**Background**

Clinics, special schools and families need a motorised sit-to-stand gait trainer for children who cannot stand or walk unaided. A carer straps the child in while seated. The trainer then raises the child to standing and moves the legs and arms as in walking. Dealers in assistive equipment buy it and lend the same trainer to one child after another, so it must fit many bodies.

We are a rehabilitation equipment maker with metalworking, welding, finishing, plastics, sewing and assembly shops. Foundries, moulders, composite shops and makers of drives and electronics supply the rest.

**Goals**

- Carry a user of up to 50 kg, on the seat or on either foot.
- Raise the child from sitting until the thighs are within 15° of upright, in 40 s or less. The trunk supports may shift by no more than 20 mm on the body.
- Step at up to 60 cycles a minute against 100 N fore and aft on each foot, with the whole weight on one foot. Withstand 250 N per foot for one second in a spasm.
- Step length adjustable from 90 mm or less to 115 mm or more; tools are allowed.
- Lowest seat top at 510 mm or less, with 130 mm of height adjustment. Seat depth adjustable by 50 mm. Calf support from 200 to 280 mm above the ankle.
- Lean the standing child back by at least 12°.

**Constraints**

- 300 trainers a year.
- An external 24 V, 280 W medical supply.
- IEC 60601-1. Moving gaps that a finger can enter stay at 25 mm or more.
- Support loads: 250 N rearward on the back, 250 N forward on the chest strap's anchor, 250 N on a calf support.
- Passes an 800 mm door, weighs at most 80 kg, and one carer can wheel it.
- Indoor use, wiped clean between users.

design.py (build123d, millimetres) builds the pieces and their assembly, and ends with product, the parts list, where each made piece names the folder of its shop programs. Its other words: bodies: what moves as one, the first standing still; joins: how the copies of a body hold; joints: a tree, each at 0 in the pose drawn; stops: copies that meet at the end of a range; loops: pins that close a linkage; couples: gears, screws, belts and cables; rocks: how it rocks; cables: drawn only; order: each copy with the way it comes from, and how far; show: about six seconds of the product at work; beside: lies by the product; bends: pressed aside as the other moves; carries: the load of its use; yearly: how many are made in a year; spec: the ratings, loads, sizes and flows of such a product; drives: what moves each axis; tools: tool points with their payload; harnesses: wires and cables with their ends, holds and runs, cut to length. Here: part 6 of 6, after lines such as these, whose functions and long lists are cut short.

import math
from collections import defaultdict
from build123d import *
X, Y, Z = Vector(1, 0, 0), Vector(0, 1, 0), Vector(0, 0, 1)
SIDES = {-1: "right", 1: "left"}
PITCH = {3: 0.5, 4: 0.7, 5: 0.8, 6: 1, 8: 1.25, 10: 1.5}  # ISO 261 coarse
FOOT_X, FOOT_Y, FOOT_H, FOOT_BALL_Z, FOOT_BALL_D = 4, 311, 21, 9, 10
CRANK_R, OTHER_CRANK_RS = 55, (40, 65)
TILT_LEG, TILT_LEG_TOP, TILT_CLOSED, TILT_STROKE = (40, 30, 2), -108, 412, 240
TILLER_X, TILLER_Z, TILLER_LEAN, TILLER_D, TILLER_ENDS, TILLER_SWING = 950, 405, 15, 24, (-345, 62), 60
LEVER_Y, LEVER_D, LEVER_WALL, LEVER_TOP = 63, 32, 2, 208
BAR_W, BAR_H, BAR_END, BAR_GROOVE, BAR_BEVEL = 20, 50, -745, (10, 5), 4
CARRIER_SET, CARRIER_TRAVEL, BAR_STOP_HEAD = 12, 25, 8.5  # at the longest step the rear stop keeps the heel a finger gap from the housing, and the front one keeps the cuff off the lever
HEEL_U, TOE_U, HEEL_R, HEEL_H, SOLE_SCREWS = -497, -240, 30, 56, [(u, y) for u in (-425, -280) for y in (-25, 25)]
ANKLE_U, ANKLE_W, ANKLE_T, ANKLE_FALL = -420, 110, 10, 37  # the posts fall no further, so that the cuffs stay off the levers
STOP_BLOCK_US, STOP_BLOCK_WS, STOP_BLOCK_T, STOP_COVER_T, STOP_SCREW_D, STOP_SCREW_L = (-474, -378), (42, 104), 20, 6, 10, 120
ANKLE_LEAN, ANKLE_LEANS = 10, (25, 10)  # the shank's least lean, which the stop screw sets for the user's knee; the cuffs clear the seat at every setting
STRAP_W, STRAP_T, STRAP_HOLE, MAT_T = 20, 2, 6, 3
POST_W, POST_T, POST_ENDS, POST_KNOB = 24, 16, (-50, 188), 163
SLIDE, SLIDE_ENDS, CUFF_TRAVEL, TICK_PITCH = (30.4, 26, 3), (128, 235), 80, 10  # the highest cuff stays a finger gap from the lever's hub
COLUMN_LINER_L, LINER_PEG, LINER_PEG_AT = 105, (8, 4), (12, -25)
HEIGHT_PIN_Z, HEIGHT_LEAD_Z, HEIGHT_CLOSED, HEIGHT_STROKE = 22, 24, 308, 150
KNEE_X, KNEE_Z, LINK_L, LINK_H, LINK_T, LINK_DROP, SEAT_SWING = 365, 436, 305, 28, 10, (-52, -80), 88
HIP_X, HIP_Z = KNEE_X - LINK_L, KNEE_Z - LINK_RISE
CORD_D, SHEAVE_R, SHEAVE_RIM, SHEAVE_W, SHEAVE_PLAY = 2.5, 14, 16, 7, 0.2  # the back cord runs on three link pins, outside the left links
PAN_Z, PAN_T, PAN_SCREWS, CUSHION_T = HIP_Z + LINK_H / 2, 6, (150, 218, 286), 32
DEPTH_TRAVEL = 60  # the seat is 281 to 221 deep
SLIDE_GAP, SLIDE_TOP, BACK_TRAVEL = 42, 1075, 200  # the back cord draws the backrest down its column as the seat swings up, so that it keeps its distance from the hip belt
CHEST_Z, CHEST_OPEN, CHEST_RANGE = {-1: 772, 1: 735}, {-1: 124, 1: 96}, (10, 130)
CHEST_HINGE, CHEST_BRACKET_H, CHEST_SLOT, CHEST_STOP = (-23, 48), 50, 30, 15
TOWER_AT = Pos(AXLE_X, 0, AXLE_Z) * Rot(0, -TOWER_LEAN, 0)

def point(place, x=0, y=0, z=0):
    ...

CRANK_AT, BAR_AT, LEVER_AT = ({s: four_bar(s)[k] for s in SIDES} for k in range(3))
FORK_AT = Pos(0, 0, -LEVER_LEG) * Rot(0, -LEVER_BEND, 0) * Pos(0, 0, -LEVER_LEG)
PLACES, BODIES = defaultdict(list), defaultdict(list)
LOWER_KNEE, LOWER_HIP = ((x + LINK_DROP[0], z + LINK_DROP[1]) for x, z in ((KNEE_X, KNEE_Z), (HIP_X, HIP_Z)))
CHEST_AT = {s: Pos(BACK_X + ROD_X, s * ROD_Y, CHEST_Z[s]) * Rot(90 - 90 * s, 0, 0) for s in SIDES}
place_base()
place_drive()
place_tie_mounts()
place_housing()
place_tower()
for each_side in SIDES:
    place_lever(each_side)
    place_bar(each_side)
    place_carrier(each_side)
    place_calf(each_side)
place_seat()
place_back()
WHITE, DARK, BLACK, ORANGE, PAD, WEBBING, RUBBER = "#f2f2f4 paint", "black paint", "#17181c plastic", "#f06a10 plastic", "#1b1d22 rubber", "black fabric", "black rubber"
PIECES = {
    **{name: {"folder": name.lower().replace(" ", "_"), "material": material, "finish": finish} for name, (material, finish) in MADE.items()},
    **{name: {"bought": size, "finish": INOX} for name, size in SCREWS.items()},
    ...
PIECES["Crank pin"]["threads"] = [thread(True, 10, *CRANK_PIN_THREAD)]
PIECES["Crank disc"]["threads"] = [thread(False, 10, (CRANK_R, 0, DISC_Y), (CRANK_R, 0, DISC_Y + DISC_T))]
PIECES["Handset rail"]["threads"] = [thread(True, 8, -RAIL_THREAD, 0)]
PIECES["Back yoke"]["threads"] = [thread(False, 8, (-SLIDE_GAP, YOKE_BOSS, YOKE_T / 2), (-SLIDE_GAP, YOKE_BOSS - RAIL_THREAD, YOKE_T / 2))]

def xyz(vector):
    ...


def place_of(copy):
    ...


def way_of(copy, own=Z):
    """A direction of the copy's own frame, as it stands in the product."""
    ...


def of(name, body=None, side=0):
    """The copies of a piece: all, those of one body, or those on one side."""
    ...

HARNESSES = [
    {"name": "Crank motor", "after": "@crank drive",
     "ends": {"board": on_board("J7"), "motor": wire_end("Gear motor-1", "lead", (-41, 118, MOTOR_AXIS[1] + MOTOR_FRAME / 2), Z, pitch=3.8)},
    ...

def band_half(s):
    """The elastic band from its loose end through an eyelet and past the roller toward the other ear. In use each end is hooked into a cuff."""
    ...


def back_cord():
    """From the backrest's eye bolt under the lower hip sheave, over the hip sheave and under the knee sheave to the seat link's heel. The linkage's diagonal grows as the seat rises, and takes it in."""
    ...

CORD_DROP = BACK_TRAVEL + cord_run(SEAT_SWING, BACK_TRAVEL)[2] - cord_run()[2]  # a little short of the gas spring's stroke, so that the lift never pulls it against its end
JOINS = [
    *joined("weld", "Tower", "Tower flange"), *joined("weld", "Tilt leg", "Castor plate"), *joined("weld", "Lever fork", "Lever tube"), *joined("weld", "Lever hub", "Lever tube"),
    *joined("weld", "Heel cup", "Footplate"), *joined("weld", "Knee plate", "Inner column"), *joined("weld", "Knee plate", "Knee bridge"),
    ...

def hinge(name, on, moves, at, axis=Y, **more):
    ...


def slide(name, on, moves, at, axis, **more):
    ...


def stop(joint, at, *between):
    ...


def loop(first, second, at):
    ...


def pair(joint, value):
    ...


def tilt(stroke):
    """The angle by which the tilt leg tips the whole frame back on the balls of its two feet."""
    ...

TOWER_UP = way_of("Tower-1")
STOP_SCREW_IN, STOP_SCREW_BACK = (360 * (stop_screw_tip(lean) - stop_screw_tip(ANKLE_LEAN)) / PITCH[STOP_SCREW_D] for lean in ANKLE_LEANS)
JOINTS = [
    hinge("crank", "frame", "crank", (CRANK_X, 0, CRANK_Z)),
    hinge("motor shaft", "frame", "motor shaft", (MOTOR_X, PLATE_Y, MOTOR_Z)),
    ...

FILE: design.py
STOPS = [stop("tiller", end, "Tiller stop pin-1", "Tower-1") for end in (-TILLER_SWING, 0)]
STOPS += [stop("seat depth", 0, "Hip screw-1", "Hip plate-1"), stop("seat depth", DEPTH_TRAVEL, "Hip screw-2", "Hip plate-1"),
          *[stop("back slide", end, "Gas spring-1", "Gas spring rod-1") for end in (-BACK_TRAVEL, 0)]]
LOOPS = [loop("lower links", "back", (LOWER_HIP[0], 0, LOWER_HIP[1])), loop("lift rod", "back", (HIP_X, 0, HIP_Z))]
for n, (s, side) in enumerate(SIDES.items(), 1):
    swing = [end - CHEST_OPEN[s] for end in CHEST_RANGE]
    JOINTS += [
        hinge(f"{side} crank pin", "crank", f"{side} bar", point(CRANK_AT[s], CRANK_R, 0, LEVER_Y + BAR_W)),
        hinge(f"{side} lever", "frame", f"{side} lever", LEVER_AT[s].position),
        slide(f"{side} carrier", f"{side} bar", f"{side} carrier", place_of(f"Bar clamp-{2 * n}").position, way_of(f"Foot bar-{n}", X), range=[0, CARRIER_TRAVEL],
              holds_by=[f"Black knob-{4 * n}", f"Foot bar-{n}"]),
        hinge(f"{side} stop screw", f"{side} carrier", f"{side} stop screw", point(place_of(f"Stop knob-{n}"), z=25 - STOP_SCREW_L), way_of(f"Stop knob-{n}"),
              type="screw", pitch=PITCH[STOP_SCREW_D], range=[STOP_SCREW_IN, STOP_SCREW_BACK]),
        hinge(f"{side} ankle", f"{side} carrier", f"{side} calf post", place_of(f"Calf post-{n}").position, range=[ANKLE_LEANS[1] - ANKLE_FALL, 0], holds_by="hand", after={f"{side} stop screw": STOP_SCREW_BACK}),
        slide(f"{side} cuff", f"{side} calf post", f"{side} cuff", point(place_of(f"Calf post-{n}"), z=POST_KNOB), way_of(f"Calf post-{n}"), range=[-CUFF_TRAVEL, 0], holds_by=[f"Calf post-{n}", f"Cuff block-{n}"]),
        hinge(f"{side} chest support", "backrest", f"{side} chest support", point(CHEST_AT[s], *CHEST_HINGE), Z * s, range=swing, holds_by=[f"Fixed lock ring-{n}", f"Turning lock ring-{n}"]),
        hinge(f"{side} foot", "frame", f"{side} foot", (FOOT_X, s * FOOT_Y, FOOT_BALL_Z), slack=True),
        hinge(f"{side} wheel", "frame", f"{side} wheel", PLACES["Rear wheel"][n - 1].position),
        hinge(f"{side} castor", "tilt leg", f"{side} castor", PLACES["Castor wheel"][n - 1].position),
    ]
    STOPS += [stop(f"{side} ankle", 0, f"Calf post-{n}", f"Stop block-{n}"), stop(f"{side} ankle", ANKLE_LEANS[1] - ANKLE_FALL, f"Calf post-{n}", f"Stop knob-{n}"),
              stop(f"{side} carrier", 0, f"Cross beam-{2 * n}", f"Bar stop screw-{2 * n - 1}"), stop(f"{side} carrier", CARRIER_TRAVEL, f"Cross beam-{2 * n - 1}", f"Bar stop screw-{2 * n}"),
              *[stop(f"{side} cuff", end, f"Cuff knob-{n}", f"Calf post-{n}") for end in (-CUFF_TRAVEL, 0)],
              *[stop(f"{side} chest support", end, f"Chest knuckle-{n}", f"Chest bracket-{n}") for end in swing]]
    LOOPS.append(loop(f"{side} bar", f"{side} lever", point(LEVER_AT[s] * FORK_AT)))


def first(*names):
    return [{"put": list(names)}]


def put(what, way=None, travel=60, own=Z):
    """Steps for all copies of a piece, or those listed. They come from way, or each from the direction own of its own frame."""
    ways = defaultdict(list)
    for copy in of(what) if isinstance(what, str) else what:
        ways[tuple(xyz(way or way_of(copy, own)))].append(copy)
    return [{"put": some, "from": list(w), "travel": travel} for w, some in ways.items()]


def together(parts, way=None, travel=60):
    """The parts of one bought unit."""
    return [{"put": parts, "from": xyz(way or way_of(parts[0])), "travel": travel}]


def group(name, steps, way, travel, **more):
    return [{"group": name, "steps": steps}, {"put": [f"@{name}"], "from": xyz(way), "travel": travel, **more}]


def laid(copy, how):
    return [{"put": [copy], "in_place": how}]


def bearing(name, n):
    return together([f"{name} outer ring-{n}", f"{name} inner ring-{n}"])


def knob(name, body, travel=60):
    return together(of(name, body) + of(f"{name} cap", body), travel=travel)


def drive_steps():
    steps = first("Crankshaft-1") + put("Pulley key") + put("Crank pulley", travel=80) + laid("Toothed belt-1", "wound")
    for n, (s, side) in enumerate(SIDES.items(), 1):
        plate = first(f"{side.title()} drive plate-1") + put([f"Bearing housing-{n}"], Y * s) + put(of("Housing screw", side=s)) + put("Bearing shim" if s < 0 else "Wave spring", Y * -s)
        if s < 0:
            plate += put("Index sensor") + put("Sensor nut") + put("Standoff") + put("Heat pad") + put(["Tie mount-6"]) + put("Brake resistor") + put("Resistor screw")
        else:
            plate += together(["Gear motor-1", "Motor shaft-1"], Y, 100) + put("Motor washer") + put("Motor screw")
        steps += bearing("Main bearing", n) + group(f"{side} drive side", plate, Y * s, 100)
    steps += put("Motor pulley", travel=100) + put("Pulley washer") + put("Pulley screw")
    column = first("Outer column-1") + put("Column grommet") + [{"put": [glide], "path": [xyz(way_of(glide, X) * -(LINER_PEG[1] + 1)), [0, 0, 130]]} for glide in of("Column liner")]
    column += together(["Height actuator-1", "Height actuator rod-1"], Z, 320)
    column += put("Column spacer", -Z) + put("Column pin", travel=90)
    column += put("Column clip", own=-X) + group("seat column", first("Inner column-1") + put(["Knee plate-1"], -Y) + put("Knee bridge", Y) + put(["Knee plate-2"], Y), Z, 320)
    column += put("Rod spacer", Z) + put("Head pin", travel=90) + put("Seat buckle") + put("Buckle screw")
    steps += group("column", column, X, 100) + put("Column dowel") + put("Column screw") + put("Inner slot strip", X) + put("Inner strip screw")
    for n, s in enumerate(SIDES, 1):
        steps += put(of("Disc key", side=s), Y * s) + put([f"Crank disc-{n}"]) + put([f"Shaft cap-{n}"]) + put([f"Shaft screw-{n}"])
    return steps + put("Control board") + put("Board screw")


def tower_steps():
    leg = first("Castor plate-1") + put("Tilt leg")
    for n in (1, 2):
        leg += together([f"Castor fork-{n}", f"Castor wheel-{n}"], -Z)
    leg += put("Castor screw") + put("Leg liner", TOWER_UP, 340)
    leg += group("tilt actuator", first("Tilt actuator-1", "Tilt actuator rod-1") + put("Leg block", -TOWER_UP) + put("Leg pin"), TOWER_UP, 340)
    leg += [{**put("Leg screw")[0], "aside": {"Leg liner-1": xyz(TOWER_UP * 60)}}]
    steps = first("Tower-1") + put("Tower flange", -TOWER_UP) + put("Front base", TOWER_UP, 540) + put("Flange screw")
    steps += put(of("Tie mount")[:2]) + put("Tower grommet") + put("Base grommet", travel=20)
    steps += group("tilt leg", leg, -TOWER_UP, 480) + put("Liner screw") + put("Lever axle", travel=150)
    display = first("Display-1", "Display screen-1") + put("Display bracket", own=X) + put("Display screw")
    return steps + put("Tower cap") + put("Cap screw") + put("Display stalk") + group("display", display, way_of("Display bracket-1"), 60) + put("Bracket screw")


def tiller_steps():
    steps = put("Axle spacer", travel=100) + put(["Tiller cheek-1"], -Y, 100) + put(["Tiller cheek-2"], Y, 100) + put("Tiller stop pin", travel=80)
    return steps + group("tiller", first("Tiller block-1") + put("Tiller tube", own=-Z) + put("Tiller grip", travel=120), way_of("Tiller block-1", X), 100) + put("Tiller screw") + put(["Cheek cover-1"], -Y, 100) + put(["Cheek cover-2"], Y, 100)


def bar_steps(n, s, side):
    bar, calf = lambda name: of(name, f"{side} bar") + of(name, f"{side} carrier"), lambda name: of(name, f"{side} calf post") + of(name, f"{side} cuff")
    up, out = way_of(f"Foot bar-{n}"), Y * s
    head = first(f"{side.title()} bar head-1") + bearing("Pin bearing", 2 * n - 1) + bearing("Pin bearing", 2 * n)
    steps = first(f"Foot bar-{n}") + put(bar("Bar bush")) + put([f"Fork pin-{n}"]) + group(f"{side} bar head", head, out, 60) + put(bar("Head screw")) + put(bar("Bar clamp"), -up, 80)
    for name in ("Bar stop screw", "Cross beam", "Clamp screw", "Short clamp screw", "Black knob", "Foot carrier", "Carrier screw"):
        steps += put(bar(name))
    steps += put(bar("Ankle plate"), out) + put(bar("Ankle plate screw"))
    steps += group(f"{side} footplate", first(f"Footplate-{n}") + put(bar("Heel cup"), up), up, 80) + put(bar("Footplate screw"))
    steps += put(bar("Footplate nut"), travel=20) + put(bar("Sole mat"), travel=80)
    steps += group(f"{side} calf post", first(f"Calf post-{n}") + put(calf("Ankle bush")), out, 60) + put(bar("Ankle screw")) + put(bar("Stop block"), out) + put(bar("Stop cover"), out)
    steps += put(bar("Stop block screw")) + put(bar("Stop block bolt")) + put(bar("Ankle plate nut"), travel=20) + knob("Stop knob", f"{side} stop screw", 130)
    cuff = first(f"Cuff block-{n}") + put(calf("Cuff shell"), -out) + put(calf("Cuff screw"), travel=30) + put(calf("Cuff pad"), travel=100) + laid(f"Cuff strap-{n}", "threaded")
    cuff += laid(f"Cuff loop tape-{n}", "threaded") + laid(f"Cuff hook tape-{n}", "threaded")  # the tapes are sewn on the flat straps, and go in with them
    steps += group(f"{side} cuff", cuff, way_of(f"Calf post-{n}"), 130) + put(calf("Calf slide"), out) + knob("Cuff knob", f"{side} cuff")
    steps += put(bar("Strap screw"), travel=20)
    for name, hook in zip(("Heel", "Toe"), bar("Foot hook tape")):
        steps += laid(f"{name} strap-{n}", "threaded") + laid(f"{name} loop tape-{n}", "threaded") + laid(hook, "threaded")
    return steps + put(bar("Strap eyelet"), travel=20) + put(bar("Strap nut"), travel=20) + put([f"Crank pin-{n}"]) + put([f"Pin spacer-{n}"], -out)


def lever_steps(n, s, side):
    lever = lambda name: of(name, f"{side} lever")
    steps = first(f"Lever tube-{n}") + put(lever("Lever fork")) + put(lever("Lever hub")) + put(lever("Lever bush")) + put([f"Bearing spacer-{n}"], travel=80)
    steps = put([f"Bearing cup-{2 * n - 1}"], Y * s, 100) + group(f"{side} lever", steps, Y * s, 100, turn={"at": xyz(TOWER_AT.position), "axis": xyz(Y), "angle": -15})
    return steps + put([f"Bearing cup-{2 * n}"]) + put([f"Axle cap-{n}"]) + put([f"Axle screw-{n}"]) + put(lever("Fork screw"), travel=20)


def handle_steps(n, side):
    handle = first(f"Handle-{n}") + [{"put": [f"Handle grip-{n}"], "along": f"Handle-{n}"}] + put([f"Handle plug-{n}"])
    return put([f"Handle sleeve-{n}"], travel=100) + together([f"Handle clamp-{n}", f"Quick release-{n}"]) + group(f"{side} handle", handle, way_of(f"Handle-{n}"), 140)


def housing_steps():
    steps = []
    for n, (s, side) in reversed(list(enumerate(SIDES.items(), 1))):
        panel = first(f"{side.title()} panel-1") + put(of("Clinch nut", side=s), travel=20) + put(of("Ring stud", side=s), Y * -s) + put([f"Slot strip-{n}"], Y * -s) + put(of("Strip screw", side=s))
        panel += put(f"{side.title()} slot brush", Y * -s) + put([f"Cover ring-{n}"], Y * s) + put(of("Ring nut", side=s))
        if s < 0:
            panel += together(["Stop button-1", "Stop button head-1"]) + put("Stop button nut") + put("Power socket") + put(["Panel nut-1"])
        steps += [{"group": f"{side} panel", "steps": panel}, {"put": [f"@{side} panel"], "path": [[0, s * 45, 0], [0, 0, 300]]}] + put(of("Panel foot screw", side=s))
    lid = first("Lid-1") + put("Handset socket") + put("Lift socket") + put(["Panel nut-2", "Panel nut-3"])
    steps += group("lid", lid, Z, 60) + put("Lid screw")
    for n, (s, side) in enumerate(SIDES.items(), 1):
        steps += group(f"{side} disc cover", first(f"Disc cover-{n}") + put([f"Cover back-{n}"], Y * -s), Y * s, 60)
    return steps + put("Rim screw")


def closing_steps():
    """The rear panel goes on last; the board's plugs are reached through its opening."""
    rear = first("Rear panel-1") + put("Tail nut", travel=20) + put("Band roller") + put("Ear cover") + put("Ear screw") + put("Eyelet") + put("Band cleat") + put("Cleat screw")
    return group("rear panel", rear, -X, 200) + put("Rear panel screw") + [{"put": ["Handset-1"], "path": [[0, 0, 9], [-40, 0, 0], [0, -60, 0]]}] + put("Handset plug") + put("Power plug") + put("Power supply") + put("Band hook")


def back_steps():
    steps = first("Hip block-1") + group("back column", first("Back column-1") + put("Back core", -Z, 110), X, 60) + put("Back column screw")
    steps += put(["Hip plate-1"], -Y) + put(["Hip plate-2"], Y) + put("Hip washer") + put("Hip screw") + together(["Gas spring-1", "Gas spring rod-1"])
    rest = first("Back slide-1") + [step for guide in of("Back guide") for step in put([guide], travel=400)] + put("Guide screw")
    rest += put(["Back yoke-1"], -Z) + put("Back rod") + put(of("Rod screw")[:2])
    for n, side in enumerate(SIDES.values(), 1):
        chest = f"{side} chest support"
        arm = first(f"Chest knuckle-{n}") + put([f"Chest arm-{n}"], own=-Y) + put(of("Chest arm screw", chest)) + put([f"Chest pad-{n}"], travel=80)
        arm += put(of("Chest belt", chest), own=-Y) + put(of("Chest belt plate", chest)) + put(of("Belt buckle", chest)) + put(of("Chest belt screw", chest))
        arm += put(of("Knuckle dowel", chest), -Z) + together([f"Fixed lock ring-{n}", f"Turning lock ring-{n}"], -Z)
        hinged = first(f"Chest bracket-{n}") + put([f"Hinge nut-{n}"], -Z) + group(chest, arm, way_of(f"Chest bracket-{n}", Y), 60) + put(of("Bracket dowel")[2 * n - 2:2 * n], -Z)
        hinged += put([f"Hinge sleeve-{n}"]) + together([f"Clamp lever-{n}", f"Clamp lever button-{n}"])
        rest += group(f"{side} chest hinge", hinged, Z, 340) + put([f"Thumb screw-{n}"])
    rest += put(["Back yoke-2"], Z, 90) + put(of("Rod screw")[2:]) + put("Yoke set screw") + put("Back plate") + put("Back plate screw") + put("Back pad") + put("Handset rail") + put("Column collar")
    rest += put("Cord bracket") + put("Cord bracket screw") + group("cord adjuster", first("Cord eye bolt-1") + put(["Cord nut-1"], Z), -Z, 60) + put(["Cord nut-2"])
    steps += group("backrest", rest, Z, 380) + put("Gas spring pin") + put("Column plug")
    head = first("Head lug-1") + put("Head plate", own=X) + put("Head plate screw") + put("Headrest", travel=80) + put(["Head link-1"], -Y) + put(["Head link-2"], Y)
    head += put("Head washer") + put("Head bolt") + put("Head spacer", -X) + put("Head stem", -X) + together(["Head lever-1", "Head lever button-1"])
    return steps + group("headrest", head, Z, 160) + knob("Hand knob", "backrest")


def seat_steps():
    link = lambda n: group(f"link {n}", first(f"Seat link-{n}") + put([f"Link bush-{2 * n - 1}", f"Link bush-{2 * n}"]), Y * (-1) ** n, 60)
    pin = lambda n: put([f"Sheave pin-{n}"], travel=110) + put([f"Cord sheave-{n}"])
    clips = lambda n: put([f"Link clip-{2 * n - 1}", f"Link clip-{2 * n}"], own=-X, travel=30)
    steps = together(["Lift actuator-1", "Lift actuator rod-1"], Z, 150) + put(["Eye spacer-1", "Eye spacer-2"], X, 80) + link(1) + link(2) + pin(1)
    steps += group("back", back_steps(), Z, 150) + pin(2) + [{"put": ["Eye spacer-3", "Eye spacer-4"], "path": [[0, 0, 80], [150, 0, 0]]}] + link(3) + link(4) + put("Link pin", travel=110) + clips(3) + pin(3)
    # The back cord is laid in its sheaves before their guards go on, and is set just taut with the seat down
    steps += put("Cord thimble") + put("Cord screw") + put("Hip cord guard", Y) + put("Knee cord guard", Y) + put("Guard washer") + put("Guard screw") + clips(1) + clips(2) + clips(4) + put("Lift plug", travel=20)
    pan = first("Seat pan-1") + put("Hip rail", -Z) + put("Rail screw")
    pan += put(of("Belt buckle", "seat")) + put("Hip buckle screw") + put("Hip buckle nut")
    hip = first("Hip bracket-1") + put("Hip dowel") + put("Hip pad") + laid("Hip belt-1", "wound") + put("Belt plate") + put("Belt screw")
    steps += group("seat pan", pan, Z, 80) + put("Pan screw") + put("Seat cushion")
    return steps + [{"group": "hip support", "steps": hip}, {"put": ["@hip support"], "path": [[0, 8, 0], [0, 0, 80]]}] + knob("Hand knob", "seat")


ORDER = first("Rear base-1") + put("Rear wheel") + put("Wheel axle") + put(of("Tie mount")[2:5]) + put("Cable brush", -Z)
for n in (1, 2):
    ORDER += group(f"foot {n}", first(f"Levelling foot-{n}", f"Foot base-{n}") + put([f"Foot nut-{n}"], Z), -Z, 40)
ORDER += put("Spine", -Z) + put("Rear spine bolt") + put(of("Spine sleeve")[:4]) + put(of("Spine nut")[:4]) + group("crank drive", drive_steps(), Z, 100) + put("Drive plate screw")
ORDER += group("tower", tower_steps(), Z, 100) + put("Front spine bolt", travel=90) + put(of("Spine sleeve")[4:]) + put(of("Spine nut")[4:])
ORDER += put("Right tower cover") + put("Left tower cover") + put("Cover screw") + tiller_steps()
for n, (s, side) in enumerate(SIDES.items(), 1):
    ORDER += group(f"{side} bar", bar_steps(n, s, side), Y * s, 150) + lever_steps(n, s, side)
ORDER += housing_steps() + seat_steps() + handle_steps(1, "right") + handle_steps(2, "left") + closing_steps()

product = {
    "name": "Motorised sit-to-stand gait trainer",
    "yearly": 300,
    "pieces": PIECES,
    "bodies": dict(BODIES),
    "joins": JOINS,
    "joints": JOINTS,
    "stops": STOPS,
    "loops": LOOPS,
    "couples": [{"follows": "motor shaft", "drive": "crank", "between": ["Motor pulley-1", "Crank pulley-1"], "belt": "Toothed belt-1"},
                # The cord takes in a little more at mid swing than at the ends; the mean is given
                {"follows": "back slide", "drive": "stand up", "ratio": -CORD_DROP / SEAT_SWING, "cable": True}],
    # Crank: 0.64 N m x 12.5 x 0.81 is 6.5 N m at the gearbox's shaft, and x 4 x 0.97 through the belt 25 N m
    # The actuators have no brakes: their lead screws lock themselves
    "drives": [
        {"joint": "crank", "by": ["Gear motor-1", "Motor shaft-1"], "rated": 25, "peak": 50, "speed": 360, "brake": True},  # the supply allows the peak up to half speed only
        # 4500 N on an arm of 89 mm seated, 95 at most and 48.7 upright; the least is given
        {"joint": "stand up", "by": ["Lift actuator-1", "Lift actuator rod-1"], "rated": 219, "peak": 219, "speed": 3.5, "brake": True},
        {"joint": "seat height", "by": ["Height actuator-1", "Height actuator rod-1"], "rated": 1500, "peak": 1500, "speed": 8, "brake": True},
        {"joint": "tilt leg", "by": ["Tilt actuator-1", "Tilt actuator rod-1"], "rated": 1500, "peak": 1500, "speed": 8, "brake": True},
    ],
    "tools": [{"on": "Seat cushion-1", "at": [200, 0, PAN_Z + PAN_T + CUSHION_T], "payload_kg": 50},
              *[{"on": mat, "at": xyz(point(place_of(mat), (HEEL_U + TOE_U) / 2, 0, MAT_T)), "payload_kg": 50} for mat in of("Sole mat")]],  # one user, on the seat or on either foot
    "carries": [{"on": ["Seat cushion-1"], "newtons": 500}, {"on": of("Sole mat"), "newtons": 500}],
    # It does not rock freely: the tilt leg tips it about the balls of its feet and holds it there
    "rocks": {"axis": xyz(Y), "centre": [FOOT_X, 0, FOOT_BALL_Z], "range": [-tilt(TILT_STROKE), 0]},
    "bends": [["Right slot brush-1", "Foot bar-1"], ["Left slot brush-1", "Foot bar-2"]],
    "beside": ["Power supply-1"],
    "harnesses": HARNESSES,
    "cables": [{"d": 3, "finish": "#d8506e rubber", "through": band_half(-1) + band_half(1)[::-1]},
               {"d": CORD_D, "finish": WEBBING, "through": back_cord()}],  # the back cord: pre-stretched HMPE braid of 5 kN, with a spliced eye at each end
    "order": ORDER,
    "show": [
        {"move": {**pair("ankle", ANKLE_LEAN - ANKLE_FALL), **{f"{side} chest support": 45 - CHEST_OPEN[s] for s, side in SIDES.items()}}, "seconds": 0.6},
        {"move": {**pair("cuff", -60), "seat depth": 20, "seat height": 30}, "seconds": 0.7},
        {"move": {"stand up": SEAT_SWING, "seat height": HEIGHT_STROKE}, "seconds": 1.5},
        *[{"move": {"tilt leg": stroke, "rock": -tilt(stroke), **pair("foot", tilt(stroke))}, "seconds": 0.2, "steady": True} for stroke in range(40, TILT_STROKE + 1, 40)],
        {"move": {"crank": 720}, "seconds": 3, "steady": True},
    ],
    "spec": {"grams": 65000, "volts": 24, "watts": 280,
             "loads": [{"on": "Handle grip-1", "newtons": 200, "way": xyz(Y)}, {"on": "Back pad-1", "newtons": 250, "way": xyz(-X)}, {"on": "Hip pad-1", "newtons": 200, "way": xyz(-Y)},
                       {"on": "Chest pad-2", "newtons": 100, "way": xyz(-X)}, {"on": "Chest belt plate-1", "newtons": 250, "way": xyz(X)},
                       {"on": "Cuff shell-1", "newtons": 250, "way": xyz(way_of("Cuff shell-1", X))}, {"joint": "crank", "newton_metres": 50}]},
}
